Hi, plants keep asking us for a battery-driven flat cart on rails that takes steel coils and press dies from one bay to the next. Overhead cranes load it, so the deck has to be one flat surface with nothing standing above it, at least 5.4 by 2.4 m and no more than 700 mm over the rail. Payload is 25 t, always on a base or saddle at least 1.5 m wide, set down within 300 mm of the middle lengthways and 100 mm sideways. The whole cart has to stay within 7 by 3.2 m, and under 8 t so a small bay crane can set it on the track.

The track is straight and level, 1,435 mm gauge on 38 kg/m rail (68 mm head), let into the floor with a groove 60 wide and 40 deep inside each rail. Keep everything but the wheels 40 mm clear of the rail top. We promise 20 m/min, 3 kW of drive and 4 hours' running on a charge, at 48 V to suit the plants' chargers. The driver walks alongside with a hand control, on a cable or by radio. People cross the track, so it must warn while it moves, have a stop button on each side, stop itself at the track's ends (we can fix strikers to the floor) and hold still when the power goes. If it dies, a truck must be able to tow it. One person should be able to get at the cells without a crane, and battery ventilation has to meet EN 62485-3.

We build each one to order for a single customer, about forty a year in this size. It's a mid-priced product: cost matters, but a breakdown blocks a bay. Remember we're steel fabricators with a machine shop. No machine of ours takes a whole cart frame, and forty a year won't pay for press tools.

---

**What 25 t means at one wheel**

I allow 6.5 t for the cart, which is 16 kN on each of four wheels. The payload adds 61 kN a wheel when centred. With a 4,800 wheelbase and 1,503 between rail centres, the permitted offsets raise that by 1.125 and 1.133, to 78 kN. The worst wheel carries 94 kN.

Rolling resistance at 1% of 31.5 t is 3.1 kN. At 20 m/min that is about 1 kW, so the promised 3 kW leaves plenty for starting.

**Where the battery can go**

The deck must stay clear, so the battery hangs below it. The obvious place is the middle. Even with the deck at the 700 limit, the girders there would end 334 over the rail. Less the 40 of clearance, that leaves 294, and the closed case is 324 high, so it could not come out sideways.

I put it under one end, between the girders, where only 140-deep ribs lie above it. It draws out through a notch in the end plate. The motor and reducer take the other end.

This settles the idle wheels too. An axle running across the cart would pass straight through the battery case, so each wheel gets its own short shaft.

**Girders that stand over the bearings**

A single-web beam over each rail would meet the wheel, not its bearings, which sit on either side. A box girder has two webs, and I place them within 4 mm of the bearings' middles. The load then goes almost straight up from bearing to web.

Each box has 12.7 webs 330 high, a 250 x 20 top flange and a 300 x 20 bottom flange. The 15.88 deck is welded on top and works with it. One girder with half the deck has a section modulus of about 2,730 cm³. A coil at mid-span, 100 off centre, gives 167 kN m, and the cart's own weight about 14. That makes 66 MPa, low against the 225 at which S235 yields when 20 thick. Fatigue at the welds depends on the plants' trips a day and is still to be worked out.

A 1.5 m base shifted by 100 still reaches the inner webs, so the deck never carries the whole load between the girders. Cross beams every metre, with ribs between them, support the plate. Tapered outriggers carry the overhangs, and their 60 mm eyes take the lifting shackles. Four sheets of 1,500 make the 6,000 x 2,750 deck.

**Wheel units for a frame that cannot be machined**

Bored bearing seats would need the whole frame on a boring mill, which we do not have. Instead, each bearing sits in an L-shaped ductile iron housing that bolts up into a step in the girder with four M20 bolts. Pads are welded into the steps in one jig that spans all four corners. Shim packs of 1.5 to 5 then set each wheel level and square. A key on the top pad takes the side thrust from the wheel flange.

The wheels are 400 in diameter with a 100 tread, cast in 42CrMo4 and hardened on tread and flange. The 100 covers the 68 rail head with 15 of total side play. Contact pressure is about 500 MPa if the head bears over its full width. A crowned head raises it, and the tread's hardness has to be set for that.

The shaft is C45. Taking the wheel load at the middle of 270 between bearings, bending is 94 x 0.27 / 4 = 6.3 kN m. Counting only 90 of the 100 diameter, because of the keyseat, that is 89 MPa. A fatigue sum with the keyseat, the press fit and side thrust must follow. Each 22218 spherical roller bearing carries about 47 kN, before any side thrust, at 16 rpm and tolerates a little misalignment in the welded frame.

**One drive for two wheels**

A geared motor at each wheel would double the motors, reducers and brakes, and any speed difference would skew the cart. One reducer with a double output turns both wheels together. A short floating shaft on each side, between gear couplings, absorbs misalignment.

At 16 rpm and well back under the deck, the couplings can still catch clothing. So each floating shaft runs with its couplings in a steel trough, open to the deck, whose walls end 30 above them. Its ends are open too, but stand only 12 from the reducer's bearing cap and 13 from the wheel bearing's cover. Two bolts hold it to a plate under a cross rib.

| | Needed | Given |
|---|---|---|
| Axle torque, rolling | 3.1 kN x 0.2 m = 620 N m | 19.1 x 94.1 x 0.9 = 1,600 N m rated |
| Peak | starting | 3,200 N m, 16 kN at the rail |
| Reducer | 3,200 N m | 3,200 N m |
| Each coupling | 3,200 N m if one wheel takes it all | 3,500 N m |

The peak counts on a tenth lost in the gears. Without that loss it would be 3,600 N m, so the controller's current limit must be set to keep the axle at 3,200.

At 1,500 rpm the 94.1 ratio gives 15.9 rpm, which is 20 m/min on the tread.

The spring-applied brake on the motor's tail gives 32 x 94.1 = 3,010 N m at the wheels, or 15 kN. That stops the loaded cart in about 0.12 m once it bites. A screw holds the brake off for towing, and a switch under its release handle then blocks driving.

**Cells within one person's reach**

Twenty-four 2 V gel cells of 256 Ah make 48 V. Four hours on 80% of the charge allows an average of 51 A. Rolling with full load should take about 31 A.

The 520 kg case rides on rollers by two side rails. With the plug pulled and two keepers off, it rolls out 920, which brings its back 31 clear of the deck. The rails run on behind the case as tails, and a roller above each tail stops the case tipping. A crane is needed only to take the case away.

The standard asks for 142 cm² each of inlet and outlet. The case has 235 in its walls and 275 in its lid. Gas rises under the deck, so windows in the ribs and in the right girder reach right up to the deck plate and lead it to slots in the right edge.

**Controls, stops and cables**

The control box hangs under the left edge on telescopic rails. Drawn out by 400, its lid clears the deck. Nearly all its cables hang in loops inside a steel pan. Most then cross the girder through sleeves and run in clips along the inner web. Nothing crosses the deck.

The left side has a stop button on the panel and the right side has one near each end. The hand controls have their own. Two beacons with sounders work from the travel command to standstill. Lever switches meet the floor strikers, first cutting the direction and then opening the stop circuit.

**What we make and what we buy**

At forty a year, plate is laser cut, and bent where needed. Bars and sections are sawn. Wheels, housings and covers come from sand moulds and are then machined. We buy the reducer, motor, brake, couplings, bearings, cells, rollers and electrical units.

**Building and servicing it**

The girders are welded first, then the frame is built upside down on the deck sheets. After painting, the complete wheel units bolt in from the underside and are shimmed. The drive follows, its couplings are closed and the troughs are bolted on round them. The cart is turned over for the battery and controls. A wheel unit comes out again by eight bolts and, at the drive end, one trough and one coupling.

**Check against the brief**

- Deck 6,000 x 2,750, flat, 600 over the rail: met.
- Overall 6,250 long and about 2,850 wide over towing eyes and panel switches: met.
- Mass 6.5 t: met by estimate, to be weighed.
- 25 t at the permitted offsets: met by calculation for the girders' static strength. Not shown yet for the wheels' contact pressure or for fatigue in shafts and welds. The deck between the girders and the welds are to be tested in an overload run.
- Track and groove: met. The flange is 25 deep and needs 45 of the groove's width.
- Clearance: met, 50 at the housings' ears and the reducer's belly.
- 20 m/min, 3 kW, 48 V: met.
- Four hours' running: to be tested. Steady rolling alone should last 6.6 h.
- Hand control by cable or radio, warning, stops, end-of-track stop and holding brake: provided, to be tested.
- Towing: met from both ends, at up to 20 m/min. The wheels still drive the motor, which would reach 5,000 rpm at 4 km/h, so a plate at the eyes must give the limit. With eyes at the drive end alone, a cart that dies at that end of the track couldn't be drawn back. The battery end's pair stands either side of the notch, in line with the battery's posts and 73 clear of the case's rails, and takes a two-legged chain.
- Cells without a crane: provided. I expect under 300 N to roll the case, to be tested.
- Ventilation areas: met.
- Price: not costed, so a mid price is unproven until parts and hours are added up.

Some weak spots remain. There is no obstacle sensor, so safety in the track depends on the driver and the stops. People cross there, so each end needs a safety laser scanner that stops the cart for anyone ahead of it. That need is missed, and no cart may be released before it is met. To be worked out are places from which the scanners see the cart's whole width, past the battery's way out, fields that cover the stopping distance, and a circuit that heeds only the one in front. The model has no scanners. Braked hard when empty, the driven wheels will slide, so the scanners' fields need that stopping distance measured too. Bottom flange welds at the wheel diaphragms carry the boxes' torsion. Their stress must be calculated before release, and they must be inspected.

design.py (build123d, millimetres) builds the pieces and their assembly, and ends with product, the parts list, where each made piece names the folder of its shop programs. Its other words: bodies: what moves as one, the first standing still; joins: how the copies of a body hold; joints: a tree, each at 0 in the pose drawn; couples: gears, screws, belts and cables; rolls: how it runs on the floor; cables: drawn only; order: each copy with the way it comes from, and how far; show: about six seconds of the product at work; along: threaded on before the wire is fixed; carries: the load of its use; yearly: how many are made in a year; spec: the ratings, loads, sizes and flows of such a product; drives: what moves each axis; tools: tool points with their payload; unit: two parts of one bought reducer or screw. Part 1 of 4:

FILE: design.py
"""Battery rail transfer cart, 25 t. x lies across the track, y along it, the drive end is at -y."""

import math

from build123d import *


# ---- Platform
DECK_L, DECK_W, DECK_H = 6000, 2750, 600
SHEETS, DECK_T = 4, 15.88
PLATE, LUG_T, TAB_T, HEAVY_SHEET, SHEET, BEND_R = 12.7, 19.05, 6.35, 4.76, 2.28, 2.4
LIP, FIT = 5, 0.1  # the deck's overhang for its fillet weld; fit-up gap at a weld
SLOT_PLAY, TUBE_PLAY = 1, 2  # room for plate in a slot and for tube in a hole: each lies against one side, and the fillets bridge the other
EDGE_H, EDGE_W, EDGE_T = 140, 58, 6  # side channel, GB/T 706 size 14a, with flanges as thin as its web
EDGE_TOE, EDGE_ROOT = 7.5, 12.5  # the ribs leave this room for the rolled channel's tapered flanges
END_DEPTH, TAPER_X = 260, 830  # end plates, from the deck's underside
ARCH_DEPTH, ARCH_TOP_X, ARCH_FOOT_X = 200, 235, 580
NOTCH_X = 420
LUG_X, LUG_DROP, LUG_R, LUG_OUT, LUG_EYE, LUG_EYE_OUT = 60, 90, 80, 130, 32, 85
LUG_GUSSET = (60, 55)

# ---- Frame under the deck
WEB_H, FLANGE_W, FLANGE_T, BOTTOM_W = 330, 250, 20, 300
SPLICE_Y, BELLY_Y, GUSSET_TOE = 1750, 1995, 40
TOP_FLANGE_TO = 2580  # the top flanges end past the rear wheels' pads, ahead of the gas windows
DIAPHRAGM_YS, WHEEL_DIAPHRAGM_Y, WHEEL_DIAPHRAGM_H, SNIPE = (-1880, -1000, 0, 1000, 1880), 2140, 450, 15
BEAM_H, BEAM_W, BEAM_T, BEAM_COPE, BAY = 200, 75, 9, 16, 1000  # GB/T 706 size 20b; the cope clears its rolled flange, which is drawn as thin as the web
RIB_H, LONG_RIB_X = 140, 200
OUTRIGGER_H, LIFT_X, LIFT_DROP, LIFT_D = 220, 1130, 92, 60  # shackles go into the eyes, and the slings lie on corner protectors at the deck's edge
PAD_W, PAD_T, PAD_TO, KEY_W, KEY_H, KEY_PLAY = 100, 30, 105, 20, 8, 0.6
SHIM_T, SHIM_TAB = 3.04, 20
SEAT_W, SEAT_FROM, SEAT_TO, SEAT_T, SEAT_FACE_W, SEAT_CLAMP_D = 460, -150, 260, 18, 370, 6.6
# The cells' gas rises into the last bay and leaves it to the right, along the deck's underside, to which every opening reaches. EN 62485-3 asks 142 cm2.
WINDOW_YS, WINDOW_W, WINDOW_R, RIB_WINDOW_H, WEB_WINDOW_H = (2675, 2875), 150, 40, 70, 90  # 196 cm2 in each end rib, 256 in each web of the right girder
VENT_PLATE_L, VENT_PLATE_R, EDGE_SLOTS, EDGE_SLOT_W, EDGE_SLOT_PITCH = 450, 8, 6, 50, 70  # 254 cm2 in the right edge
SCALLOP_D, CROSS_SCALLOPS, END_SCALLOPS = 70, (-400, 0, 400), (250,)  # these air the pockets behind that bay

# ---- Track and wheels: gauge 1,435 on 38 kg/m rail
GAUGE, FLANGE_PLAY, AXLE_Y = 1435, 15, 2400
TREAD_D, TREAD_W, WHEEL_FLANGE_H, WHEEL_FLANGE_T = 400, 100, 25, 30
FLANGE_LEAN, THROAT_R, TIP_R, RIM_BREAK = 4, 8, 8, 3
RIM_ID, HUB_D, WHEEL_WEB, DISH_LEAN, DISH_R = 320, 160, 36, 6, 15
WHEEL_BORE, WHEEL_PRESS = 100, 0.08  # H7/s6
WHEEL_KEY = dict(w=28, h=16, length=100, t1=10, t2=6.4)  # DIN 6885 A
AXLE_KEY = dict(w=20, h=12, length=70, t1=7.5, t2=4.9)  # DIN 6885 A
MOTOR_KEY = dict(w=8, h=7, length=50, t1=4, t2=3.3)  # DIN 6885 A
BRAKE_KEY = dict(MOTOR_KEY, length=20)

# ---- Bearing units
BEARING_D, BEARING_OD, BEARING_W, BEARING_AT, BEARING_PRESS, BEARING_PLAY = 90, 160, 40, 135, 0.02, 0.04  # 22218, m6 in H7
RACE_R, RING_D, ROLLER_D, ROLLER_L, ROLLER_TILT, ROLLERS = 72.5, 112, 17, 15, 8.5, 18
COLLAR_D, SPACER_PLAY, LEAD = 110, 0.06, 1
COLLAR_LEAD, LAND_LEAD = (3, 8), (2.5, 6)  # lead-ins for the seals' lips, radial and long, DIN 3760
END_FLOAT, LOCATING_RING = 3.2, (146, 159.5, 3.04)  # a wheel's outer bearing floats; two rings locate its inner one
NUT_THREAD, NUT_PITCH, NUT_OD, NUT_W, RELIEF_D, RELIEF_W, SHAFT_END = 85, 2, 110, 16, 82, 4, 174  # KM17
NUT_FACE_D, NUT_SLOT_W, NUT_SLOT_H = 102, 8, 3.5
LOCK_T, LOCK_OD, LOCK_TABS, LOCK_DISH, LOCK_TONGUE_W, LOCK_TONGUE_R, LOCK_PLAY = 1.75, 119, 17, 25, 10, 39, 0.2  # tab washer MB17, DIN 5406
TONGUE_SLOT, TONGUE_SLOT_AT = dict(w=12, h=8, length=32, t1=6.5), 164  # its depth counts from the bearing's seat; it ends 3 short of the drive seal's lip
HOUSING_W, BARREL_D, FACE, EAR, EAR_T, CORNER, DRAFT = 90, 210, 125, 150, 28, 30, 1.5
EAR_BOLT, EAR_PITCH, EAR_RELIEF_W, EAR_RELIEF_TO, GROOVE_H, CAST_R = 130, 52, 14, 107, 7, 8
COVER_T, COVER_PCD, COVER_BOLTS, COVER_PHASE, SPIGOT_PLAY, COVER_RECESS_D = 12, 185, 6, 45, 0.1, 144
COVER_TAP, COVER_DRILL, NIPPLE_TAP = 22, 28, 9
WHEEL_SEAL, DRIVE_SEAL = (110, 130, 12), (80, 100, 10)
SEAL_WALL = 6

# ---- Travel drive
STUB_D, STUB_L, STUB_PRESS, STUB_AT, FLOAT_D = 70, 80, 0.06, 196, 80
HALF_L, SLEEVE_D, SLEEVE_L, COUPLING_HUB_D = 82, 122, 62, 98
COUPLING_D, COUPLING_T, COUPLING_PCD, COUPLING_BOLTS, COUPLING_HOLE = 180, 12, 152, 6, 10.1  # close holes: the bolts drive in shear
TROUGH_FROM, TROUGH_TO, TROUGH_Z, TROUGH_H, TROUGH_HANGER, TROUGH_BOLT_PITCH, TROUGH_BOLT_Z = 140, 540, 115, 230, (140, 160), 90, 327  # the couplings' guards: their walls end 30 above these, and below the heads of the reducer's foot bolts
STAGES = [(4, 16, 64, -86, -6), (2.25, 17, 80, 0, 45), (1.75, 17, 85, 55, 85)]  # module, pinion, wheel, faces from, to
INPUT_RISE = 20
JOURNALS, JOURNAL_ODS, QUILL_D, QUILL_OD = (80, 50, 30, 25), (125, 90, 72, 52), 45, 75
CASE_R, NOSE_AT, NOSE_R, CASE_WALL, CASE_IN, BOSS_TO, CAP_TO, OUTPUT_AT = 150, 300, 115, 12, 92, 120, 128, 138
GEAR_BEARING = (96, 116)
FOOT_FROM, FOOT_TO, FOOT_W, FOOT_T, FOOT_BOLTS, FOOT_PITCH, DOWEL_AT = -130, 240, 350, 22, (-105, 215), 296, 55
DOWEL_D, DOWEL_L, DOWEL_HOLE, DOWEL_PLAY, DOWEL_SLOT = 12, 35, 11.97, 0.04, 2  # the foot's second dowel hole is slotted toward the first
ADAPTER_AT, ADAPTER_T, MOTOR_FLANGE, MOTOR_FLANGE_T, MOTOR_BOLT_PITCH, MOTOR_SPIGOT = 160, 20, 200, 14, 162, 130
MOTOR_D, MOTOR_L, MOTOR_SHAFT_D, MOTOR_SHAFT_L, MOTOR_JOURNAL, MOTOR_TAIL = 184, 300, 28, 60, 30, 40
ARMATURE_D, ARMATURE, COMMUTATOR_D, COMMUTATOR = 110, (60, 190), 70, (220, 265)
MOTOR_BOX, MOTOR_BOX_AT, MOTOR_OUTLETS, MOTOR_OUTLET_H = (100, 135, 110), 160, (128, 160, 192), 113
BRAKE_OD, BRAKE_L, BRAKE_PCD, BRAKE_HOLE, BRAKE_SLEEVE, BRAKE_BORE = 148, 63.9, 132, 6.4, 11, 25
BRAKE_FLANGE, BRAKE_DISC, BRAKE_PLATE, BRAKE_GAP, BRAKE_HUB, BRAKE_HUB_L, BRAKE_YOKE_AT = 9, 10, 8, 0.3, 42, 25, 45
HOLD_OFF_X, HOLD_OFF_BOSS, HOLD_OFF_GAP, HOLD_OFF_L = 92, 18, 3, 55
HANDLE_D, RELEASE_X, RELEASE_BODY, RELEASE_NECK = 10, 122, (30, 18, 26), 10  # the switch under the hand release's handle

# ---- Battery slide and case
POST, POST_T, POST_Z, REAR_POST_Y = 50, 5, 195, 2275
RUNNER, RUNNER_Z, CASE_RAIL, KEEPER = 50, 250, (40, 50), (75, 70)
ROLLER_YS, HOLD_DOWN_PLAY, ROLLER_POST_H = (2380, 2600, 2925), 1, 125  # a fourth roller stands over the middle one and holds the case down
TRACK_D, TRACK_W, TRACK_FLANGE_D, TRACK_FLANGE_T, TRACK_STUD, TRACK_STUD_L, TRACK_PITCH = 62, 24, 78, 6, 24, 36, 1.5  # flanged track rollers
BATTERY_DRAW, STOP_BOLT_Y, STOP_BOLT_D, BATTERY_STOP = 920, 2820, 20, (60, 50)  # the whole case draws clear of the deck, for its fuse, its poles and a crane's hooks
CASE_RAIL_L = 1320  # the rails' tails then reach 30 under the hold-down rollers: 4 kN on these, 6.6 kN on a front roller, 79 MPa in a rail
BUFFER_D, BUFFER_H, BUFFER_SQUEEZE, BUFFER_STUD, BUFFER_X, BUFFER_Z = 30, 20, 2, 10, 295, 195
BATTERY_FRONT, BATTERY_Z, BATTERY_H, TRAY_R = 2970, 140, 322, 6
CELL, CELL_GAP, COLUMNS, ROWS, POLE_PITCH, POLE_D, POLE_H = (158, 141, 260), 0.5, 4, 6, 80, 26, 10  # 8 PzVB 256
CUP_D, CUP_H, CUP_BORE, EYE_T, LINK_D, LUG_REACH = 32, 16, 24, 3, 14, 42  # insulated cell connectors
LID_SKIRT, LID_APRON = 22, 150
LATCH_XS, LATCH_Z, LATCH_W, LATCH_HOLE_PITCH, LATCH_HOLES_AT, CATCH_AT, CATCH_HOLES_AT = (-185, 0, 185), 300, 20, 11, -42, 19.5, 8
VENT_ATS, VENT_ZS, VENT = (-165, -55, 55, 165), (414, 430), (100, 10)  # 235 cm2 of inlets in the sides and the back
LID_VENT, LID_VENT_GRID, LID_VENT_Y = (140, 10), (64, 190, 10, 2), 195  # 275 cm2 of outlets, all under the last bay; EN 62485-3 asks 142 cm2 of each for these cells
CASE_EYE_D, CASE_EYE_AT, CASE_EYE_Z = 32, 265, 422  # holes for the hooks that pull and lift the case
OUTLET_Z, PLUG, PLUG_POLES, SOCKET_FLANGE, SOCKET_SCREWS = 424, (55, 26, 45), 24, (86, 34, 4), 70

# ---- Control box, pendant bin and beacons
BOX_FRONT, BOX_Y, BOX_Z, BOX_W, BOX_H, BOX_SKIRT = -1435, -540, 235, 450, 218, 28
BOX_L, BASE_L, BASE_W, BASE_T, BOX_LID_PLAY = 420, 376, 404, 9.53, 2.5
RIM_W, GASKET_T, GASKET_SET, DRAIN_D = 16, 4, 2.8, 4  # the lid seats on the walls and squeezes its gasket by 30%
HANGER, HANGER_T, CARRIER, CARRIER_L, CARRIER_DROP = 40, 4, (70, 8), 370, 5
SLIDE, SLIDE_WALL, SLIDE_BACK, SLIDE_UP, SLIDE_LEVER = (400, 53, 19), 4, 25, 35, 20  # telescopic rails, whose 400 of draw bring the lid clear of the deck
SLIDE_LUG, SLIDE_LUG_AT, SLIDE_LUG_SIDE, SLIDE_TOOTH, SLIDE_PIVOT = 8, 25, 10, (4, 12), 32  # the rails' end stops and lock
CARRIER_HOLES, DRAWER_HOLES = (105, 225, 345), (50, 200, 350)  # from a rail's front end
RAIL_SHIM, RAIL_SHIM_TAB = (30, 40), 20  # a pack of 0 to 5 at each screw sets the rails parallel and to the box's width within 0.3, whatever welding and paint leave
CARRIER_WASHER, CARRIER_WASHERS = (5.3, 10, 1), 2  # ISO 7089; pack and washers make 5 together, which keeps the screw's tip 1 short of the sliding member
BASE_SCREWS = [(a * 175, b * 185) for a in (-1, 1) for b in (-1, 1)]
DEVICE_HOLE, DEVICE_NOTCH = 22.5, (3.6, 13.2)  # IEC 60947-5-1; the notch keeps a turned switch from turning
PANEL = dict(stop=(135, 80, DEVICE_HOLE), isolator=(50, 80, DEVICE_HOLE), lamp=(-30, 90, DEVICE_HOLE), meter=(-55, 155, 52.5),
             key=(-105, 80, DEVICE_HOLE), charge=(-170, 80, 30.5), override=(95, 140, DEVICE_HOLE))  # across, up, hole
GLAND_HOLE = 20.5
AERIAL, AERIAL_HOLE, AERIAL_ROOM = (-45, 90), 8.5, 30  # the aerial hangs in the open under the box's floor; the base plate leaves room for its nut
GLANDS = dict(minus=(-180, 165), armature_2=(-140, 165), armature_1=(-100, 165), field=(-60, 165), plus=(-20, 165),
              front_stop=(100, 165), rear_stop=(140, 165), rear_beacon=(180, 165),
              release=(-40, 115), brake=(0, 115), front_limit=(40, 115), rear_limit=(80, 115), front_beacon=(120, 115), pendant=(160, 115))
LOOP_Z, LOOP_DOWN, LOOP_UP = 195, (70, 25), (103, 83)  # the cables hang in loops that let the box be drawn: their foot, and their legs behind the box
GUARD_Z, GUARD_L, GUARD_H, GUARD_LAP = 180, 245, 230, 10  # the steel pan round the loops, 155 over the rail and higher than the bin and the battery
UNITS = dict(controller=((55, -140), (170, 114, 70)), contactor=((-70, -30), (64, 50, 85)), fuse=((60, -30), (84, 32, 30)),
             converter=((45, 45), (110, 70, 35)), receiver=((-70, 150), (120, 70, 55)), stop_relay=((58, 115), (100, 23, 100)),
             brake_relay=((70, 165), (44, 28, 65)), branch_fuses=((-110, -130), (60, 50, 35)), strip=((143, 62), (240, 28, 20)))  # place and body on the base plate
UNIT_EAR, UNIT_FOOT, STUD_D, STUD_H, STUD_PITCH, STRIP_PITCH = 8, 5, 8, 15, 40, 6
BIN_Y, BIN_W, BIN_D, BIN_Z, BIN_H, BIN_RISE = -65, 290, 150, 160, 155, 45
BIN_HANGER, BIN_BOLT_ZS = (40, 35, 5), (230, 340)  # channel U 40
PENDANT, TRANSMITTER = (200, 70, 50), (180, 60, 40)
ANCHOR_Y, ANCHOR_Z, ANCHOR_L = -140, 325, 42  # the clamping gland in the bin's back that takes the pull on the pendant's cable
EDGING_H, EDGING_WALL, EDGING_GRIP, EDGING_END = 10, 2, 0.1, 8  # the soft strip on the bin's rim
BEACON_X, BEACON_Y, BEACON_D, BEACON_BASE, BEACON_H, BEACON_FLANGE, BEACON_PCD = 1305, 2920, 92, 58, 128, 116, 105
BEACON_PLATE, BEACON_LEAD, BEACON_NECK, LENS_BORE = 122, 28, 12, 88
STOP_X, STOP_Y, STOP_Z = 1276, 2750, 425  # stop stations under the right edge, their heads inside the deck's outline
STATION, STATION_BASE, STATION_H, STATION_WALL, STATION_FLOOR, STATION_GUARD = 68, 27, 53, 2.5, 4, (64, 30)
STATION_SCREWS, STATION_BOSS = [(-20, -27), (20, 27)], 8

# ---- Cable ways
SLEEVE_OD, SLEEVE_T, SLEEVE_OUT = 48, 5, 10
POWER_SLEEVE, SIGNAL_SLEEVE, CROSS_PIPE = (-660, 540), (-570, 540), (-400, 440)
POWER_RUN, SIGNAL_RUN = (60, 385), (95, 325)  # inside the girder: how far from its web a bundle comes down, and the height at which it runs on
CONDUIT_OD, CONDUIT_T, CONDUIT_X, CONDUIT_Z, CONDUIT_END, CONDUIT_MOUTHS = 27, 4, 1250, 560, 2560, (-470, -60)
BUSH_WALL, BUSH_L, BUSH_RIM, BUSH_RIB = 1.6, 14, 3, 0.4
POWER_CLIP, SIGNAL_CLIP, CLIP_YS, LAST_CLIP_Y = 25, 16, (-1650, -1250, -850, -250, 150, 550, 900, 1300), 1700
CLIP_T, CLIP_LINING = 2.2, 2.8  # a P-clip's foot, and its band with the rubber
PENDANT_RUN_Z, PENDANT_CLIP_YS, HANGER_CLIP_Z = 540, (-300, -215), 490  # the pendant's cable: two clips on the girder, one on the bin's hanger
LIMIT_Y, LIMIT_Z, LIMIT_BODY, LIMIT_SCREWS = 1500, 180, (40, 77, 38), ((-15, -30), (15, 30))
LIMIT_PLATE, LIMIT_R, LIMIT_IN = (60, 125, 75), 8, 42  # the rollers run 58 inside the wheel pads, for floor cams up to 100 wide
POWER_D, SIGNAL_D, WIRE_D = 10, 7, 4

# ---- Grease nipple DIN 71412 A, M10 x 1
GREASE_NIPPLE_D = 10  # thread, major diameter
GREASE_NIPPLE_DEEP = 5.5  # length of the thread
GREASE_NIPPLE_AF = 11  # hexagon, across flats
GREASE_NIPPLE_BODY = 3  # height of the hexagon
GREASE_NIPPLE_ANGLE = 0  # the head's lean from the thread's axis
GREASE_NIPPLE_Z = 3  # height at which the head's axis leaves the thread's
GREASE_NIPPLE_OUT = 0  # along the head's axis to its foot
GREASE_NIPPLE_HEAD = 6.5  # diameter of the head's bead, which the coupler grips

# ---- Fasteners: clearance hole, tap drill, pitch
CLEAR = {3: 3.4, 4: 4.5, 5: 5.5, 6: 6.6, 8: 9, 10: 11, 12: 13.5, 16: 17.5, 20: 22}
TAP_DRILL = {3: 2.5, 4: 3.3, 5: 4.2, 6: 5, 8: 6.8, 10: 8.5, 12: 10.2, 16: 14, 20: 17.5}
PITCH = {3: 0.5, 4: 0.7, 5: 0.8, 6: 1, 8: 1.25, 10: 1.5, 12: 1.75, 16: 2, 20: 2.5}
HEX_HEAD = {6: (10, 4), 8: (13, 5.3), 10: (16, 6.4), 12: (18, 7.5), 16: (24, 10), 20: (30, 12.5)}
PAN_HEAD = {3: (5.6, 2.4), 4: (8, 3.1), 5: (9.5, 3.7)}
SOCKET_HEAD = {5: (8.5, 5, 4), 6: (10, 6, 5)}
CLINCH = {3: (4.2, 6.3, 1.5), 6: (8.7, 11, 4)}  # self-clinching nuts: shank, body, height
WASHER_T = 3.4

# ---- Sizes that follow
RAIL_Z = WHEEL_FLANGE_H
DECK_Z, AXLE_Z = RAIL_Z + DECK_H, RAIL_Z + TREAD_D / 2
UNDER = DECK_Z - DECK_T
SIDE_X, END_Y = DECK_W / 2 - LIP, DECK_L / 2 - LIP
INNER_Y, EDGE_Z = END_Y - PLATE, UNDER - EDGE_H
SHEET_L = DECK_L / SHEETS
WHEEL_W = TREAD_W + WHEEL_FLANGE_T
WHEEL_X = (GAUGE - FLANGE_PLAY) / 2 + TREAD_W - WHEEL_W / 2
GIRDER_IN, GIRDER_OUT = WHEEL_X - FLANGE_W / 2 - PLATE, WHEEL_X + FLANGE_W / 2 + PLATE
DIAPHRAGM_H = WEB_H - FLANGE_T - SLOT_PLAY
BOTTOM_Y = WHEEL_DIAPHRAGM_Y - PLATE / 2  # the bottom flange runs through slots in the end webs, and is welded to the wheel diaphragms
SPAN = 2 * GIRDER_IN
BEAM_YS = [k * BAY for k in range(-2, 3)]
CROSS_RIB_YS = [(k + 0.5) * BAY for k in range(-3, 3)]
OUTRIGGER_YS = [CROSS_RIB_YS[0], *BEAM_YS, CROSS_RIB_YS[-1]]
END_BAY = INNER_Y - BEAM_YS[-1]
BEARING_IN, BEARING_OUT = BEARING_AT - BEARING_W / 2, BEARING_AT + BEARING_W / 2
SPIGOT_L = (HOUSING_W - BEARING_W) / 2 - END_FLOAT
INNER_JOINT, OUTER_JOINT = OUTPUT_AT + HALF_L, WHEEL_X - STUB_AT - HALF_L  # flange faces of the gear couplings
FLOAT_MIDDLE = OUTER_JOINT - INNER_JOINT - 2 * HALF_L
TROUGH_X, TROUGH_L = (TROUGH_FROM + TROUGH_TO) / 2, TROUGH_TO - TROUGH_FROM
TROUGH_W = 2 * (PLATE / 2 + HEAVY_SHEET - CROSS_RIB_YS[0] - AXLE_Y)  # one wall lies against the hanger, which stands in line with the cross rib
TROUGH_BOLTS = [s * TROUGH_BOLT_PITCH / 2 for s in (-1, 1)]
LUG_XS = (LUG_X, NOTCH_X + POST / 2)  # at the drive end, and at the battery end in line with the posts
CENTRES = [m * (z1 + z2) / 2 for m, z1, z2, *_ in STAGES]
SHAFTS = [(0, 0), (CENTRES[0], 0), (CENTRES[0] + CENTRES[1], 0),
          (CENTRES[0] + CENTRES[1] + CENTRES[2] * math.cos(math.radians(INPUT_RISE)), CENTRES[2] * math.sin(math.radians(INPUT_RISE)))]
PAD_FACE = FACE + SHIM_T
FOOT_TOP = UNDER - BEAM_H - SEAT_T - SHIM_T - AXLE_Z
FOOT_HOLES = [(x, s * FOOT_PITCH / 2) for x in FOOT_BOLTS for s in (-1, 1)]
FOOT_DOWELS = [(DOWEL_AT, s * FOOT_PITCH / 2) for s in (-1, 1)]
SEAT_CLAMPS = [(x, s * (SEAT_W / 2 - 13)) for x in FOOT_BOLTS for s in (-1, 1)]
MOTOR_BOLTS = [(a * MOTOR_BOLT_PITCH / 2, b * MOTOR_BOLT_PITCH / 2) for a in (-1, 1) for b in (-1, 1)]
BATTERY_W = COLUMNS * (CELL[0] + CELL_GAP) + CELL_GAP + 2 * HEAVY_SHEET
BATTERY_L = ROWS * (CELL[1] + CELL_GAP) + CELL_GAP + 2 * HEAVY_SHEET
BATTERY_Y = BATTERY_FRONT - BATTERY_L / 2
POLE_Z = BATTERY_Z + HEAVY_SHEET + CELL[2] + POLE_H
RUNNER_X, RUNNER_L = NOTCH_X - RUNNER / 2, BATTERY_L + BUFFER_H - BUFFER_SQUEEZE
RUNNER_Y, RUNNER_BACK = BATTERY_FRONT - RUNNER_L / 2, BATTERY_FRONT - RUNNER_L
CASE_RAIL_X, CASE_RAIL_Z = (BATTERY_W + CASE_RAIL[0]) / 2, RUNNER_Z + (TRACK_D + CASE_RAIL[1]) / 2
HOLD_DOWN_Z, ROLLER_POST_Z = 2 * CASE_RAIL_Z - RUNNER_Z + HOLD_DOWN_PLAY, RUNNER_Z + (RUNNER + ROLLER_POST_H) / 2
OUTLET_Y = (ROWS - 1) / 2 * (CELL[1] + CELL_GAP)
LID_TOP = BATTERY_Z + BATTERY_H + SHEET
BOX_X, BASE_Z = BOX_FRONT + BOX_L / 2, BOX_Z + SHEET + BASE_T
CARRIER_X, CARRIER_Z = CARRIER_L / 2 - SIDE_X, BOX_Z - CARRIER_DROP + CARRIER[0] / 2
HANGER_Y = BOX_W / 2 + SLIDE[2] + SHIM_T + CARRIER[1]
GUARD_W, GUARD_X = 2 * HANGER_Y + HANGER + HEAVY_SHEET, GUARD_LAP - BOTTOM_W / 2 - WHEEL_X - GUARD_L / 2
BOX_TOP = BOX_Z + BOX_H + SHEET
RIM = (BOX_L - 2 * SHEET, BOX_W - 2 * SHEET)
LID_SCREWS = [(a * (RIM[0] - RIM_W) / 2, b * (RIM[1] - RIM_W) / 2) for a in (-1, 0, 1) for b in (-1, 0, 1) if a or b]
BIN_BACK, BIN_HANGER_Y = -SIDE_X + BIN_D, (BIN_W - BIN_HANGER[0]) / 2
MOTOR_SLEEVE = Vector(-LONG_RIB_X - PLATE / 2 - SLEEVE_OD / 2, -AXLE_Y, UNDER - RIB_H - SLEEVE_OD / 2)  # carries the drive's cables over the couplings
BATTERY_SLEEVE = Vector(SLEEVE_OD / 2 - GIRDER_IN, CROSS_RIB_YS[-1], MOTOR_SLEEVE.Z)  # carries the battery's cables over the bearing
ON_FLOOR = (Align.CENTER, Align.CENTER, Align.MIN)


def polar(radius, count, start=0):
    return [(radius * math.cos(math.radians(start + k * 360 / count)), radius * math.sin(math.radians(start + k * 360 / count))) for k in range(count)]


def mirrored(half):
    """A symmetric outline from its right half."""
    return [*half, *[(-x, y) for x, y in reversed(half)]]


def unit_screws(name):
    """Where the screws of an electrical unit stand on the base plate."""
    (x, y), (length, *_) = UNITS[name]
    reach = length / 2 + UNIT_EAR
    return [(x, y + s * reach) if name == "strip" else (x + s * reach, y) for s in (-1, 1)]


def clip_reach(d):
    return d / 2 + 9


POWER_CLIP_YS = (*CLIP_YS, LAST_CLIP_Y)
CLIP_SCREWS = [(y, z - clip_reach(d)) for (_, z), d, ys in ((POWER_RUN, POWER_CLIP, POWER_CLIP_YS), (SIGNAL_RUN, SIGNAL_CLIP, CLIP_YS)) for y in ys]
PENDANT_CLIP_SCREWS = [(y, PENDANT_RUN_Z - clip_reach(SIGNAL_D)) for y in PENDANT_CLIP_YS]
BASE_TAPS = [*[at for name in UNITS for at in unit_screws(name)], *BASE_SCREWS]
LATCH_SCREWS = [x + s * LATCH_HOLE_PITCH / 2 for x in LATCH_XS for s in (-1, 1)]


# ======== Ways of building that several pieces share

def cut_plate(corners, thickness, holes=(), notches=(), rounds=()):
    """A flat piece about its middle plane. holes: x, y, d; notches: x, y, width, height; rounds: x, y, r of corners."""
    with BuildPart() as part:
        with BuildSketch() as outline:
            Polygon(*corners, align=None)
            for x, y, r in rounds:
                fillet(outline.vertices().sort_by_distance((x, y, 0))[0], r)
            for x, y, w, h in notches:
                with Locations((x, y)):
                    Rectangle(w, h, mode=Mode.SUBTRACT)
            for x, y, d in holes:
                with Locations((x, y)):
                    Circle(d / 2, mode=Mode.SUBTRACT)
        extrude(amount=thickness / 2, both=True)
    return part.part


def oblong(x0, x1, y0, y1):
    return [(x0, y0), (x1, y0), (x1, y1), (x0, y1)]


def centred(width, height):
    return oblong(-width / 2, width / 2, -height / 2, height / 2)


def turned(profile, holes=()):
    """A round piece about z from its half section (r, z), with holes (x, y, d) along the axis."""
    with BuildPart() as part:
        with BuildSketch(Plane.XZ):
            Polygon(*profile, align=None)
        revolve(axis=Axis.Z)
        for x, y, d in holes:
            with Locations((x, y)):
                Hole(d / 2)
    return part.part


def bar(kind, w, h, wall, length, holes=()):
    """A sawn length along z. holes: start (x, y, z), direction, diameter, depth."""
    with BuildPart() as part:
        with BuildSketch():
            if kind == "channel":
                Polygon(*mirrored([(w / 2, 0), (w / 2, h), (w / 2 - wall, h), (w / 2 - wall, wall)]), align=None)
            elif kind == "angle":
                Polygon((0, 0), (w, 0), (w, wall), (wall, wall), (wall, h), (0, h), align=None)
            elif kind == "box":
                RectangleRounded(w, h, 1.5 * wall)
                RectangleRounded(w - 2 * wall, h - 2 * wall, 0.5 * wall, mode=Mode.SUBTRACT)
            elif kind == "tube":
                Circle(w / 2)
                Circle(w / 2 - wall, mode=Mode.SUBTRACT)
            else:
                Rectangle(w, h)
        extrude(amount=length / 2, both=True)
        for start, way, d, depth in holes:
            with Locations(Plane(start, z_dir=way)):
                Cylinder(d / 2, depth, align=ON_FLOOR, mode=Mode.SUBTRACT)
    return part.part


def folded(length, width, walls, t=SHEET, r=BEND_R):
    """Sheet with its floor's outside on z = 0 and walls bent up. walls: {side (x, y): (height, flare toward +y)}."""
    x0, x1 = (s * (length / 2 - (r + t) * ((s, 0) in walls)) for s in (-1, 1))
    y0, y1 = (s * (width / 2 - (r + t) * ((0, s) in walls)) for s in (-1, 1))
    with BuildPart() as part:
        with BuildSketch():
            Polygon(*oblong(x0, x1, y0, y1), align=None)
        extrude(amount=t)
        for (dx, dy), (height, flare) in walls.items():
            span, along = (y1 - y0 if dx else x1 - x0), Vector(-dy, dx)
            start = Vector(x1 if dx > 0 or dy > 0 else x0, y1 if dy > 0 or dx < 0 else y0)
            with BuildSketch(Plane(start, x_dir=(dx, dy, 0), z_dir=-along)):
                with Locations((0, r + t)):
                    Circle(r + t)
                    Circle(r, mode=Mode.SUBTRACT)
                Rectangle(r + t, r + t, align=Align.MIN, mode=Mode.INTERSECT)
            extrude(amount=span, dir=along)
            with BuildSketch(Plane(start + Vector(dx, dy) * r, x_dir=along, z_dir=(dx, dy, 0))):
                Polygon((0, r + t), (span, r + t), (span + flare * (dx > 0), height), (-flare * (dx < 0), height), align=None)
            extrude(amount=t)
    return part.part


def with_windows(plate, xs, depth):
    """A plate under the deck, with the windows for the cells' gas in its top edge."""
    with BuildPart() as part:
        add(plate)
        with BuildSketch():
            with Locations(*[(x, 0) for x in xs]):
                RectangleRounded(WINDOW_W, 2 * depth, WINDOW_R)
        extrude(amount=PLATE, both=True, mode=Mode.SUBTRACT)
    return part.part


def blind_thread():
    """The room of a blind M10 thread below z = 0, with the drill's point."""
    core = TAP_DRILL[10] / 2
    return turned([(0, 0), (5, 0), (5, -COVER_TAP), (core, -COVER_TAP), (core, -COVER_DRILL), (0, -COVER_DRILL - 0.6 * core)])


def keyseat(key, shaft_d, z):
    """The room of a parallel key in a shaft along z, on its +x side."""
    with BuildPart() as room:
        with BuildSketch(Plane((shaft_d / 2 - key["t1"], 0, z), x_dir=(0, 0, 1), z_dir=(1, 0, 0))):
            SlotOverall(key["length"], key["w"])
        extrude(amount=key["h"])
    return room.part


def keyway(key, bore, z0, z1):
    """The room of a parallel key in a hub along z, on its +x side."""
    with BuildPart() as room:
        with BuildSketch(Plane.XY.offset(z0)):
            Rectangle(bore / 2 + key["t2"], key["w"], align=(Align.MIN, Align.CENTER))
        extrude(amount=z1 - z0)
    return room.part


# ======== Platform

def make_deck_sheet():
    return cut_plate(centred(DECK_W, SHEET_L), DECK_T)


END_TIP = [(SIDE_X, 0), (SIDE_X, -EDGE_H), (TAPER_X, -END_DEPTH)]


def make_drive_end_plate():
    blends = [(s * x, -depth, 300) for s in (-1, 1) for x, depth in ((TAPER_X, END_DEPTH), (ARCH_FOOT_X, END_DEPTH), (ARCH_TOP_X, ARCH_DEPTH))]
    return cut_plate(mirrored([*END_TIP, (ARCH_FOOT_X, -END_DEPTH), (ARCH_TOP_X, -ARCH_DEPTH)]), PLATE, rounds=blends)


def make_battery_end_plate():
    blends = [(s * x, -depth, r) for s in (-1, 1) for x, depth, r in ((TAPER_X, END_DEPTH, 300), (NOTCH_X, EDGE_H, 8))]
    return cut_plate(mirrored([*END_TIP, (NOTCH_X, -END_DEPTH), (NOTCH_X, -EDGE_H)]), PLATE, rounds=blends)


def make_left_channel():
    return bar("channel", EDGE_H, EDGE_W, EDGE_T, 2 * INNER_Y)


def make_right_channel():
    return bar("channel", EDGE_H, EDGE_W, EDGE_T, 2 * INNER_Y - VENT_PLATE_L)


def make_vent_plate():
    """Carries the right channel on to the battery end; its outer face is z = 0, and its slots let the cells' gas out."""
    with BuildPart() as plate:
        add(folded(VENT_PLATE_L, EDGE_H, {(0, -1): (EDGE_W, 0)}, TAB_T, VENT_PLATE_R))
        with BuildSketch():
            with Locations((0, EDGE_H / 2)):
                with GridLocations(EDGE_SLOT_PITCH, 0, EDGE_SLOTS, 1):
                    SlotOverall(2 * WEB_WINDOW_H, EDGE_SLOT_W, rotation=90)
        extrude(amount=TAB_T, mode=Mode.SUBTRACT)
    return plate.part


def make_tow_lug():
    with BuildPart() as lug:
        with BuildSketch():
            with BuildLine():
                Polyline((LUG_OUT - LUG_R, LUG_R), (0, LUG_R), (0, -LUG_R), (LUG_OUT - LUG_R, -LUG_R))
                ThreePointArc((LUG_OUT - LUG_R, -LUG_R), (LUG_OUT, 0), (LUG_OUT - LUG_R, LUG_R))
            make_face()
            with Locations((LUG_EYE_OUT, 0)):
                Circle(LUG_EYE / 2, mode=Mode.SUBTRACT)
        extrude(amount=LUG_T / 2, both=True)
    return lug.part


def make_lug_gusset():
    (along, out), toe = LUG_GUSSET, 10
    return cut_plate([(toe, 0), (along, 0), (along, toe), (toe, out), (0, out), (0, toe)], PLATE)


# ======== Girders, beams and ribs

def tube_hole(x, z, outside):
    """The frame is welded on its back, so a tube lies on that side of its hole which is nearest the deck."""
    return x, z - UNDER - TUBE_PLAY / 2 + FIT, outside + TUBE_PLAY


def middle_web(pipes, taps=()):
    holes = [*[tube_hole(y, z, SLEEVE_OD) for y, z in pipes], *[(y, z - UNDER, 6) for y, z in taps]]
    return cut_plate(oblong(-SPLICE_Y, SPLICE_Y, -WEB_H, 0), PLATE, holes)


def make_right_web():
    return middle_web([CROSS_PIPE])


def make_left_web():
    return middle_web([CROSS_PIPE, POWER_SLEEVE, SIGNAL_SLEEVE], PENDANT_CLIP_SCREWS)


def make_harness_web():
    return middle_web([CROSS_PIPE, POWER_SLEEVE, SIGNAL_SLEEVE], CLIP_SCREWS)


def make_end_web():
    """Its gusset reaches under the bottom flange, which is welded all round in the slot."""
    step_y, step_z, toe_z = AXLE_Y - PAD_FACE - PAD_T, AXLE_Z + PAD_FACE + PAD_T - UNDER, AXLE_Z - EAR - UNDER
    slot_y, low = BOTTOM_Y + 2 * SLOT_PLAY, -WEB_H - FLANGE_T - SLOT_PLAY
    corners = [(SPLICE_Y, 0), (SPLICE_Y, -WEB_H), (slot_y, -WEB_H), (slot_y, low), (BELLY_Y, low), (BELLY_Y, low - SNIPE),
               (step_y - GUSSET_TOE, toe_z), (step_y, toe_z), (step_y, step_z), (INNER_Y, step_z), (INNER_Y, 0)]
    return cut_plate(corners, PLATE, rounds=[(step_y, step_z, 25)])


def make_vent_web():
    """The right girder's end beside the battery; the windows lie beyond the wheel, where it carries only the deck's overhang."""
    return with_windows(make_end_web(), WINDOW_YS, WEB_WINDOW_H)


def make_top_flange():
    return bar("rect", FLANGE_W, FLANGE_T, 0, INNER_Y + TOP_FLANGE_TO)


def make_bottom_flange():
    return bar("rect", BOTTOM_W, FLANGE_T, 0, 2 * BOTTOM_Y)


def make_diaphragm():
    w, h = FLANGE_W / 2, DIAPHRAGM_H / 2
    return cut_plate(mirrored([(w - SNIPE, -h), (w, SNIPE - h), (w, h - SNIPE), (w - SNIPE, h)]), PLATE)


def make_wheel_diaphragm():
    """Ties the two webs beside a wheel to the top flange, against the thrust of the wheel's flange."""
    w = FLANGE_W / 2
    return cut_plate(mirrored([(w, -WHEEL_DIAPHRAGM_H), (w, -SNIPE), (w - SNIPE, 0)]), PLATE)


PAD_HOLES = [(s * EAR_PITCH / 2, -EAR_BOLT) for s in (-1, 1)]


def make_wheel_pad():
    """Top seat of a corner housing: its face is z = 0, the key that takes the flange's thrust stands on it."""
    with BuildPart() as pad:
        with BuildSketch(Plane.XZ.offset(EAR)):
            Rectangle(PAD_W, PAD_T, align=(Align.CENTER, Align.MAX))
            k = (KEY_W - KEY_PLAY) / 2
            Polygon(*mirrored([(k, 0), (k, KEY_H - LEAD), (k - LEAD, KEY_H)]), align=None)
        extrude(amount=-(EAR + PAD_TO))
        with Locations(*PAD_HOLES):
            Hole(20 / 2)
    return pad.part


def make_side_pad():
    """Upright seat of a corner housing, without a key: its face is z = 0."""
    with BuildPart() as pad:
        with BuildSketch():
            Polygon(*oblong(-PAD_W / 2, PAD_W / 2, -EAR, PAD_TO), align=None)
            with Locations(*PAD_HOLES):
                Circle(20 / 2, mode=Mode.SUBTRACT)
        extrude(amount=-PAD_T)
    return pad.part


def wheel_shim(tab, notches=()):
    """Fills the gap that welding leaves between a pad and the true place of its housing."""
    corners = oblong(-HOUSING_W / 2, HOUSING_W / 2, -EAR - tab, FACE - CORNER)
    return cut_plate(corners, SHIM_T, [(x, y, CLEAR[20]) for x, y in PAD_HOLES], notches, [(x, y, 5) for x, y in corners])


def make_top_shim():
    """Sets a wheel's height and camber; it straddles the pad's key, and its tab joins the two legs."""
    return wheel_shim(SHIM_TAB, [(0, 0, KEY_W + SLOT_PLAY, 2 * (EAR + SLOT_PLAY))])


def make_side_shim():
    """Sets a wheel square to the track."""
    return wheel_shim(0)


def make_cross_beam():
    return bar("channel", BEAM_H, BEAM_W, BEAM_T, SPAN)


def make_cross_rib():
    slots = [(s * (LONG_RIB_X + SLOT_PLAY / 2), -RIB_H, PLATE + SLOT_PLAY, RIB_H) for s in (-1, 1)]
    return cut_plate(oblong(-SPAN / 2, SPAN / 2, -RIB_H, 0), PLATE, [(x, 0, SCALLOP_D) for x in CROSS_SCALLOPS], slots)


def long_rib(end, depth, coped, scallops=()):
    """A rib along the cart, from the cross beam at x = 0; it is slotted over the cross rib, and coped and sniped round the beam's flange."""
    start, toe = BEAM_T / 2, BEAM_W - BEAM_T / 2 + 2
    head = [(toe, 0), (toe, -BEAM_COPE), (start + SNIPE, -BEAM_COPE), (start, -BEAM_COPE - SNIPE)] if coped else [(start, 0)]
    slot = ((BAY + SLOT_PLAY) / 2, 0, PLATE + SLOT_PLAY, RIB_H + 2 * SLOT_PLAY)
    return cut_plate([(start, -depth), (end, -depth), (end, 0), *head], PLATE, [(x, 0, SCALLOP_D) for x in scallops], [slot])


def make_long_rib():
    return long_rib(BAY - BEAM_T / 2, RIB_H, True)


def make_end_rib():
    return with_windows(long_rib(END_BAY, RIB_H, True, END_SCALLOPS), [y - BEAM_YS[-1] for y in WINDOW_YS], RIB_WINDOW_H)


def make_seat_rib():
    return long_rib(END_BAY, BEAM_H, False)


def side_plate(root_depth, holes=()):
    """A plate from the girder to the side channel, whose tapered and sniped tip lies between the channel's flanges."""
    tip, toe, low = SIDE_X - EDGE_T, SIDE_X - EDGE_W - 2, EDGE_TOE - EDGE_H
    belly = [(GIRDER_OUT, -root_depth), (toe - 10, low)] if root_depth else [(GIRDER_OUT, low)]
    upper = [(tip, -EDGE_ROOT - SNIPE), (tip - SNIPE, -EDGE_ROOT), (toe, -EDGE_TOE)]
    corners = [(GIRDER_OUT, 0), *belly, *[(x, -EDGE_H - z) for x, z in reversed(upper)], *upper, (toe, 0)]
    return cut_plate(corners, PLATE, [tube_hole(CONDUIT_X, CONDUIT_Z, CONDUIT_OD), *holes])


def make_outrigger():
    return side_plate(OUTRIGGER_H, [(LIFT_X, -LIFT_DROP, LIFT_D)])


def make_side_rib():
    return side_plate(0)


def make_reducer_seat():
    """Its back is z = 0; the reducer's foot lies on the milled band."""
    with BuildPart() as seat:
        with BuildSketch():
            Polygon(*oblong(SEAT_FROM, SEAT_TO, -SEAT_W / 2, SEAT_W / 2), align=None)
        extrude(amount=LUG_T)
        with Locations((0, 0, SEAT_T)):
            Box(DECK_W, SEAT_FACE_W, LUG_T, align=ON_FLOOR, mode=Mode.SUBTRACT)
        for spots, d in ((FOOT_HOLES, 16), (FOOT_DOWELS, DOWEL_HOLE), (SEAT_CLAMPS, SEAT_CLAMP_D)):
            with Locations(*spots):
                Hole(d / 2)
    return seat.part


def make_foot_shim():
    """Brings the reducer level with the driven wheels; one lies along each row of bolts."""
    half = (FOOT_W - FOOT_PITCH) / 2
    return cut_plate(oblong(FOOT_FROM, FOOT_TO, -half, half), SHIM_T, [(DOWEL_AT, 0, CLEAR[12]), *[(x, 0, CLEAR[16]) for x in FOOT_BOLTS]])


TUBE_LENGTHS = {"Cable sleeve": GIRDER_OUT - GIRDER_IN + 2 * SLEEVE_OUT, "Cross pipe": 2 * (GIRDER_OUT + SLEEVE_OUT),
                "Front conduit": CONDUIT_END + CONDUIT_MOUTHS[0], "Rear conduit": CONDUIT_END - CONDUIT_MOUTHS[1]}


def make_cable_sleeve():
    return bar("tube", SLEEVE_OD, 0, SLEEVE_T, TUBE_LENGTHS["Cable sleeve"])


def make_cross_pipe():
    return bar("tube", SLEEVE_OD, 0, SLEEVE_T, TUBE_LENGTHS["Cross pipe"])


def make_front_conduit():
    return bar("tube", CONDUIT_OD, 0, CONDUIT_T, TUBE_LENGTHS["Front conduit"])


def make_rear_conduit():
    return bar("tube", CONDUIT_OD, 0, CONDUIT_T, TUBE_LENGTHS["Rear conduit"])


# ======== Hangers and brackets

def make_battery_post():
    return bar("box", POST, POST, POST_T, UNDER - POST_Z)


RUNNER_TAPS = [((-RUNNER / 2, 0, RUNNER_Y - y), (1, 0, 0), d, RUNNER) for y, d in (*[(y, TRACK_STUD) for y in ROLLER_YS], (STOP_BOLT_Y, STOP_BOLT_D))]
KEEPER_TAP = ((0, 0, -RUNNER_L / 2), (0, 0, 1))


def make_battery_runner():
    """Square bar, tapped for three rollers and the stop bolt, and in its front end for the keeper."""
    with BuildPart() as runner:
        add(bar("rect", RUNNER, RUNNER, 0, RUNNER_L, RUNNER_TAPS))
        with Locations(Plane(KEEPER_TAP[0], z_dir=-Vector(KEEPER_TAP[1]))):
            add(blind_thread(), mode=Mode.SUBTRACT)
    return runner.part


ROLLER_POST_TAP = ((-RUNNER / 2, 0, HOLD_DOWN_Z - ROLLER_POST_Z), (1, 0, 0), TRACK_STUD, RUNNER)


def make_roller_post():
    return bar("rect", RUNNER, RUNNER, 0, ROLLER_POST_H, [ROLLER_POST_TAP])


BUFFER_TAP = (BUFFER_X - RUNNER_X, BUFFER_Z - RUNNER_Z)


def make_runner_cap():
    """Closes a runner's rear end; its arm reaches under the rail's tail and carries the buffer on which the case stops."""
    (x, y), r = BUFFER_TAP, RUNNER / 2
    corners = [(r, r), (-r, r), (-r, y + r), (x - r, y + r), (x - r, y - r), (r, y - r)]
    return cut_plate(corners, PLATE, [(x, y, 8)], rounds=[(-r, y + r, 8), (x - r, y + r, 10), (x - r, y - r, 10), (r, y - r, RUNNER)])


def make_battery_keeper():
    """Bolted to a runner's front end, it draws the case's rail home against the buffer; the post keeps it from turning."""
    (w, h), r = KEEPER, RUNNER / 2
    return cut_plate(oblong(r - w, r, -r, h - r), PLATE, [(0, 0, CLEAR[10])], rounds=[(r - w, y, 5) for y in (-r, h - r)])


def make_outer_hanger():
    return bar("box", HANGER, HANGER, HANGER_T, EDGE_Z - BOX_Z + CARRIER_DROP)


def make_inner_hanger():
    return bar("box", HANGER, HANGER, HANGER_T, UNDER - BOX_Z + CARRIER_DROP)


CARRIER_SCREWS = [BOX_FRONT + SLIDE_BACK + at for at in CARRIER_HOLES]
CARRIER_DRILLS = [((BOX_Z + SLIDE_UP - CARRIER_Z, -CARRIER[1] / 2, x - CARRIER_X), (0, 1, 0), CLEAR[5], CARRIER[1]) for x in CARRIER_SCREWS]


def make_box_slide():
    """Flat bar between two hangers, to which a telescopic rail is screwed."""
    return bar("rect", *CARRIER, 0, CARRIER_L, CARRIER_DRILLS)


def make_rail_shim():
    """Hangs over a screw between a flat bar and its telescopic rail, so that leaves are changed with the screw only slackened."""
    (w, h), r = RAIL_SHIM, CLEAR[5] / 2
    with BuildPart() as shim:
        with BuildSketch():
            with Locations((0, RAIL_SHIM_TAB / 2)):
                RectangleRounded(w, h + RAIL_SHIM_TAB, 3)
            with Locations((0, -h / 2)):
                SlotCenterToCenter(h, 2 * r, rotation=90, mode=Mode.SUBTRACT)
        extrude(amount=SHIM_T / 2, both=True)
    return shim.part


def make_loop_guard():
    """Pan under the cable loops. Its cheeks close the lane behind the box and seat on the inner hangers; its back is welded under the girder."""
    with BuildPart() as guard:
        add(folded(GUARD_L, GUARD_W, {(1, 0): (UNDER - WEB_H - FLANGE_T - GUARD_Z, 0), (0, -1): (GUARD_H, 0), (0, 1): (GUARD_H, 0)}, HEAVY_SHEET, TRAY_R))
        with Locations((CARRIER_L - SIDE_X - GUARD_X, 0, BOX_Z - CARRIER_DROP - GUARD_Z)):
            Box(GUARD_L, 2 * GUARD_W, GUARD_H, align=(Align.MAX, Align.CENTER, Align.MIN), mode=Mode.SUBTRACT)
    return guard.part


def make_guard_hanger():
    """Welded under a cross rib, and tapped for the bolts of a coupling guard."""
    width, high = TROUGH_HANGER
    return cut_plate(oblong(-width / 2, width / 2, -high, 0), PLATE, [(x, TROUGH_BOLT_Z - UNDER + RIB_H, 8) for x in TROUGH_BOLTS])


def make_coupling_guard():
    """Trough round a floating shaft and its couplings; the wall toward the cart's end is bolted to the hanger."""
    with BuildPart() as guard:
        add(folded(TROUGH_L, TROUGH_W, {(0, -1): (TROUGH_H, 0), (0, 1): (TROUGH_H, 0)}, HEAVY_SHEET, TRAY_R))
        with Locations(*[Plane((x, -TROUGH_W / 2, TROUGH_BOLT_Z - TROUGH_Z), z_dir=(0, 1, 0)) for x in TROUGH_BOLTS]):
            Cylinder(CLEAR[8] / 2, HEAVY_SHEET, align=ON_FLOOR, mode=Mode.SUBTRACT)
    return guard.part


BIN_HANGER_HOLES = [((0, 0, z - (UNDER + BIN_Z) / 2), (0, 1, 0), CLEAR[6], BIN_HANGER[2]) for z in BIN_BOLT_ZS]
BIN_HANGER_TAP = ((-BIN_HANGER[0] / 2, (BIN_HANGER[1] + BIN_HANGER[2]) / 2, HANGER_CLIP_Z - (UNDER + BIN_Z) / 2), (1, 0, 0), 6, BIN_HANGER[2])  # for a cable clip


def make_bin_hanger():
    return bar("channel", *BIN_HANGER, UNDER - BIN_Z, [*BIN_HANGER_HOLES, BIN_HANGER_TAP])


BEACON_SCREWS = polar(BEACON_PCD / 2, 3)


def make_beacon_plate():
    holes = [(BEACON_LEAD, 0, BEACON_NECK + 1), *[(x, y, 4) for x, y in BEACON_SCREWS]]
    return cut_plate(centred(BEACON_PLATE, 2 * (INNER_Y - BEACON_Y)), HEAVY_SHEET, holes)


LIMIT_PLATE_Z = UNDER - WEB_H - FLANGE_T - LIMIT_PLATE[1] / 2
LIMIT_TAPS = [(-x, y + LIMIT_Z - LIMIT_PLATE_Z, 0) for x, y in LIMIT_SCREWS]

def make_limit_plate():
    """Its flange is welded under the girder; the switch lies on z = 0."""
    w, h, reach = LIMIT_PLATE
    with BuildPart() as plate:
        add(folded(w, h, {(0, 1): (reach, 0)}, TAB_T, LIMIT_R))
        with Locations(*LIMIT_TAPS):
            Cylinder(5 / 2, TAB_T, align=ON_FLOOR, mode=Mode.SUBTRACT)
    return plate.part


def make_stop_plate():
    """Hangs a stop station from the deck; +x is up."""
    return cut_plate(oblong(-STATION / 2, UNDER - STOP_Z, -STATION / 2, STATION / 2), PLATE, [(x, y, 4) for x, y in STATION_SCREWS])


# ======== Wheel units

def dish(side):
    """The cast hollow in one face of the wheel."""
    face, floor = side * WHEEL_W / 2, side * WHEEL_WEB / 2
    with BuildPart() as hollow:
        with BuildSketch(Plane.XZ) as section:
            Polygon((HUB_D / 2, 2 * face - floor), (HUB_D / 2 + 2 * DISH_LEAN, floor), (RIM_ID / 2 - DISH_LEAN, floor), (RIM_ID / 2 + DISH_LEAN, 2 * face - floor), align=None)
            fillet(section.vertices().group_by(Axis.Y)[0 if side > 0 else -1], DISH_R)
        revolve(axis=Axis.Z)
    return hollow.part


def wheel_section():
    """Half section of the machined wheel; the flange is at -z."""
    w, tread, tip, bore = WHEEL_W / 2, TREAD_D / 2, TREAD_D / 2 + WHEEL_FLANGE_H, WHEEL_BORE / 2
    throat = WHEEL_FLANGE_T - w
    with BuildSketch() as section:
        Polygon((bore, LEAD - w), (bore + LEAD, -w), (tip, -w), (tip, throat - FLANGE_LEAN), (tread, throat), (tread, w - RIM_BREAK),
                (tread - RIM_BREAK, w), (bore + LEAD, w), (bore, w - LEAD), align=None)
        fillet(section.vertices().group_by(Axis.X)[-1], TIP_R)
        fillet(section.vertices().sort_by_distance((tread, throat, 0))[0], THROAT_R)
    return section.sketch


def make_wheel():
    with BuildPart() as wheel:
        revolve(Plane.XZ * wheel_section(), axis=Axis.Z)
        add([dish(1), dish(-1)], mode=Mode.SUBTRACT)
        add(keyway(WHEEL_KEY, WHEEL_BORE, -WHEEL_W, WHEEL_W), mode=Mode.SUBTRACT)
    return wheel.part


def shaft_profile(driven):
    """Radius and z along a wheel shaft, from its inner end outward."""
    seat, thread, relief, hub = (BEARING_D + BEARING_PRESS) / 2, NUT_THREAD / 2, RELIEF_D / 2, (WHEEL_BORE + WHEEL_PRESS) / 2
    stub, land, collar, w = (STUB_D + STUB_PRESS) / 2, DRIVE_SEAL[0] / 2, COLLAR_D / 2, WHEEL_W / 2
    step = BEARING_OUT - 2
    journal = [(seat, step - LEAD), (seat - LEAD, step), (relief, step), (relief, step + RELIEF_W), (thread, step + RELIEF_W + thread - relief),
               (thread, SHAFT_END - 1.5), (thread - 1.5, SHAFT_END)]
    drive_end = [(land, SHAFT_END), (land, STUB_AT - LAND_LEAD[1]), (land - LAND_LEAD[0], STUB_AT), (stub, STUB_AT), (stub, STUB_AT + STUB_L - LEAD), (stub - LEAD, STUB_AT + STUB_L)]
    inner = [(r, -z) for r, z in reversed([*journal, *drive_end * driven])]
    return [*inner, (seat, -BEARING_IN), (collar - COLLAR_LEAD[0], -BEARING_IN), (collar, COLLAR_LEAD[1] - BEARING_IN), (collar, -w), (hub, -w), (hub, w - 4), (hub - LEAD, w - 2), (seat, w - 2), *journal]


def solid_of(profile):
    return turned([(0, profile[0][1]), *profile, (0, profile[-1][1])])


STUB_KEY_AT = STUB_AT + STUB_L / 2


def shaft_slots(driven):
    """Size, the shaft's diameter there and place of the keyseats, and of the slots for the tab washers' tongues."""
    return [(WHEEL_KEY, WHEEL_BORE, 0), *[(AXLE_KEY, STUB_D, -STUB_KEY_AT)] * driven, *[(TONGUE_SLOT, BEARING_D, s * TONGUE_SLOT_AT) for s in (-1, 1)]]


def make_idle_shaft():
    with BuildPart() as shaft:
        add(solid_of(shaft_profile(False)))
        add([keyseat(*slot) for slot in shaft_slots(False)], mode=Mode.SUBTRACT)
    return shaft.part


def make_driven_shaft():
    with BuildPart() as shaft:
        add(solid_of(shaft_profile(True)))
        add([keyseat(*slot) for slot in shaft_slots(True)], mode=Mode.SUBTRACT)
    return shaft.part


def float_profile():
    stub, m = (STUB_D + STUB_PRESS) / 2, FLOAT_MIDDLE / 2
    half = [(FLOAT_D / 2, m - LEAD), (FLOAT_D / 2 - LEAD, m), (stub, m), (stub, m + STUB_L - LEAD), (stub - LEAD, m + STUB_L)]
    return [*[(r, -z) for r, z in reversed(half)], *half]


FLOAT_KEY_AT = (FLOAT_MIDDLE + STUB_L) / 2


def make_transmission_shaft():
    with BuildPart() as shaft:
        add(solid_of(float_profile()))
        add([keyseat(AXLE_KEY, STUB_D, s * FLOAT_KEY_AT) for s in (-1, 1)], mode=Mode.SUBTRACT)
    return shaft.part


SPACER_L, SPACER_BORE = BEARING_IN - WHEEL_W / 2, BEARING_D + SPACER_PLAY


def make_spacer():
    bore, r = SPACER_BORE / 2, COLLAR_D / 2
    return turned([(bore, LEAD), (bore + LEAD, 0), (r, 0), (r, SPACER_L - COLLAR_LEAD[1]), (r - COLLAR_LEAD[0], SPACER_L), (bore + LEAD, SPACER_L), (bore, SPACER_L - LEAD)])


def make_locating_ring():
    return make_ring(*LOCATING_RING)


def housing_blank(stock, ear_stock, half_width):
    """The corner housing as it leaves the sand, drafted both ways from its middle."""
    r, face, under = BARREL_D / 2, FACE + stock, FACE - EAR_T - ear_stock
    with BuildPart() as blank:
        with BuildSketch() as outline:
            Polygon((-r, -r), (under, -r), (under, -EAR), (face, -EAR), (face, face - CORNER - stock), (face - CORNER - stock, face), (-EAR, face), (-EAR, under), (-r, under), align=None)
            fillet(outline.vertices().sort_by_distance((-r, -r, 0))[0], r)
            fillet([outline.vertices().sort_by_distance(p)[0] for p in ((under, -r, 0), (-r, under, 0))], CAST_R)
        extrude(amount=half_width, taper=DRAFT)
        mirror(about=Plane.XY)
    return blank.part


STOCK = 4
COVER_HOLES = polar(COVER_PCD / 2, COVER_BOLTS, COVER_PHASE)


def make_housing():
    """Corner housing about its bore: +x points to the cart's middle, +y up."""
    w = HOUSING_W / 2
    with BuildPart() as housing:
        add(housing_blank(STOCK, STOCK, w))
        for way in ((1, 0, 0), (0, 1, 0)):
            face = Plane(Vector(way) * FACE, x_dir=(way[1], way[0], 0), z_dir=way)
            split(bisect_by=face, keep=Keep.BOTTOM)
            with BuildSketch(face):
                with Locations((-EAR_BOLT, -EAR_PITCH / 2), (-EAR_BOLT, EAR_PITCH / 2)):
                    Circle(CLEAR[20] / 2)
            extrude(amount=-EAR_T - 1, mode=Mode.SUBTRACT)
        with Locations((0, FACE)):  # groove for the top pad's key
            Box(4 * EAR, 2 * GROOVE_H, KEY_W, mode=Mode.SUBTRACT)
        with BuildSketch():  # seats of the bolts under the ears
            along, across = -EAR_RELIEF_TO - EAR / 2, FACE - EAR_T - EAR_RELIEF_W / 2
            with Locations(Location((along, across)), Location((across, along), 90)):
                Rectangle(EAR, EAR_RELIEF_W)
        extrude(amount=w, both=True, mode=Mode.SUBTRACT)
        r = (BEARING_OD + BEARING_PLAY) / 2
        add(turned([(0, -w), (r + LEAD, -w), (r, LEAD - w), (r, w - LEAD), (r + LEAD, w), (0, w)]), mode=Mode.SUBTRACT)
        with Locations(*[Plane((x, y, s * w), z_dir=(0, 0, s)) for x, y in COVER_HOLES for s in (-1, 1)]):
            add(blind_thread(), mode=Mode.SUBTRACT)
        with Locations(Plane((-BARREL_D / 2, 0, 0), z_dir=(1, 0, 0))):  # M10 x 1 for the grease nipple
            Cylinder(10 / 2, NIPPLE_TAP, align=ON_FLOOR, mode=Mode.SUBTRACT)
            Cylinder(9 / 2, BARREL_D / 2, align=ON_FLOOR, mode=Mode.SUBTRACT)
    return housing.part


COVER_R, SPIGOT_R, SEAL_FLOOR = BARREL_D / 2 - 2, (BEARING_OD - SPIGOT_PLAY) / 2, SEAL_WALL - COVER_T
COVER_RIM = [(COVER_R - 2, -COVER_T), (COVER_R, 2 - COVER_T), (COVER_R, 0)]
COVER_SPIGOT = [(SPIGOT_R, 0), (SPIGOT_R, SPIGOT_L - LEAD), (SPIGOT_R - LEAD, SPIGOT_L)]


def seal_mouth(seal):
    """A seat is deeper than its seal by its lead-in, which leaves the locknut 2.25 clear of the drive cover."""
    return SEAL_FLOOR + seal[2] + LEAD


def seal_bore(seal):
    """From the seat's lead-in to the shaft's hole."""
    shaft, seat, mouth = seal[0] / 2, seal[1] / 2, seal_mouth(seal)
    return [(seat + 0.5, mouth), (seat, mouth - LEAD), (seat, SEAL_FLOOR), (shaft + 1, SEAL_FLOOR), (shaft + 1, -COVER_T)]
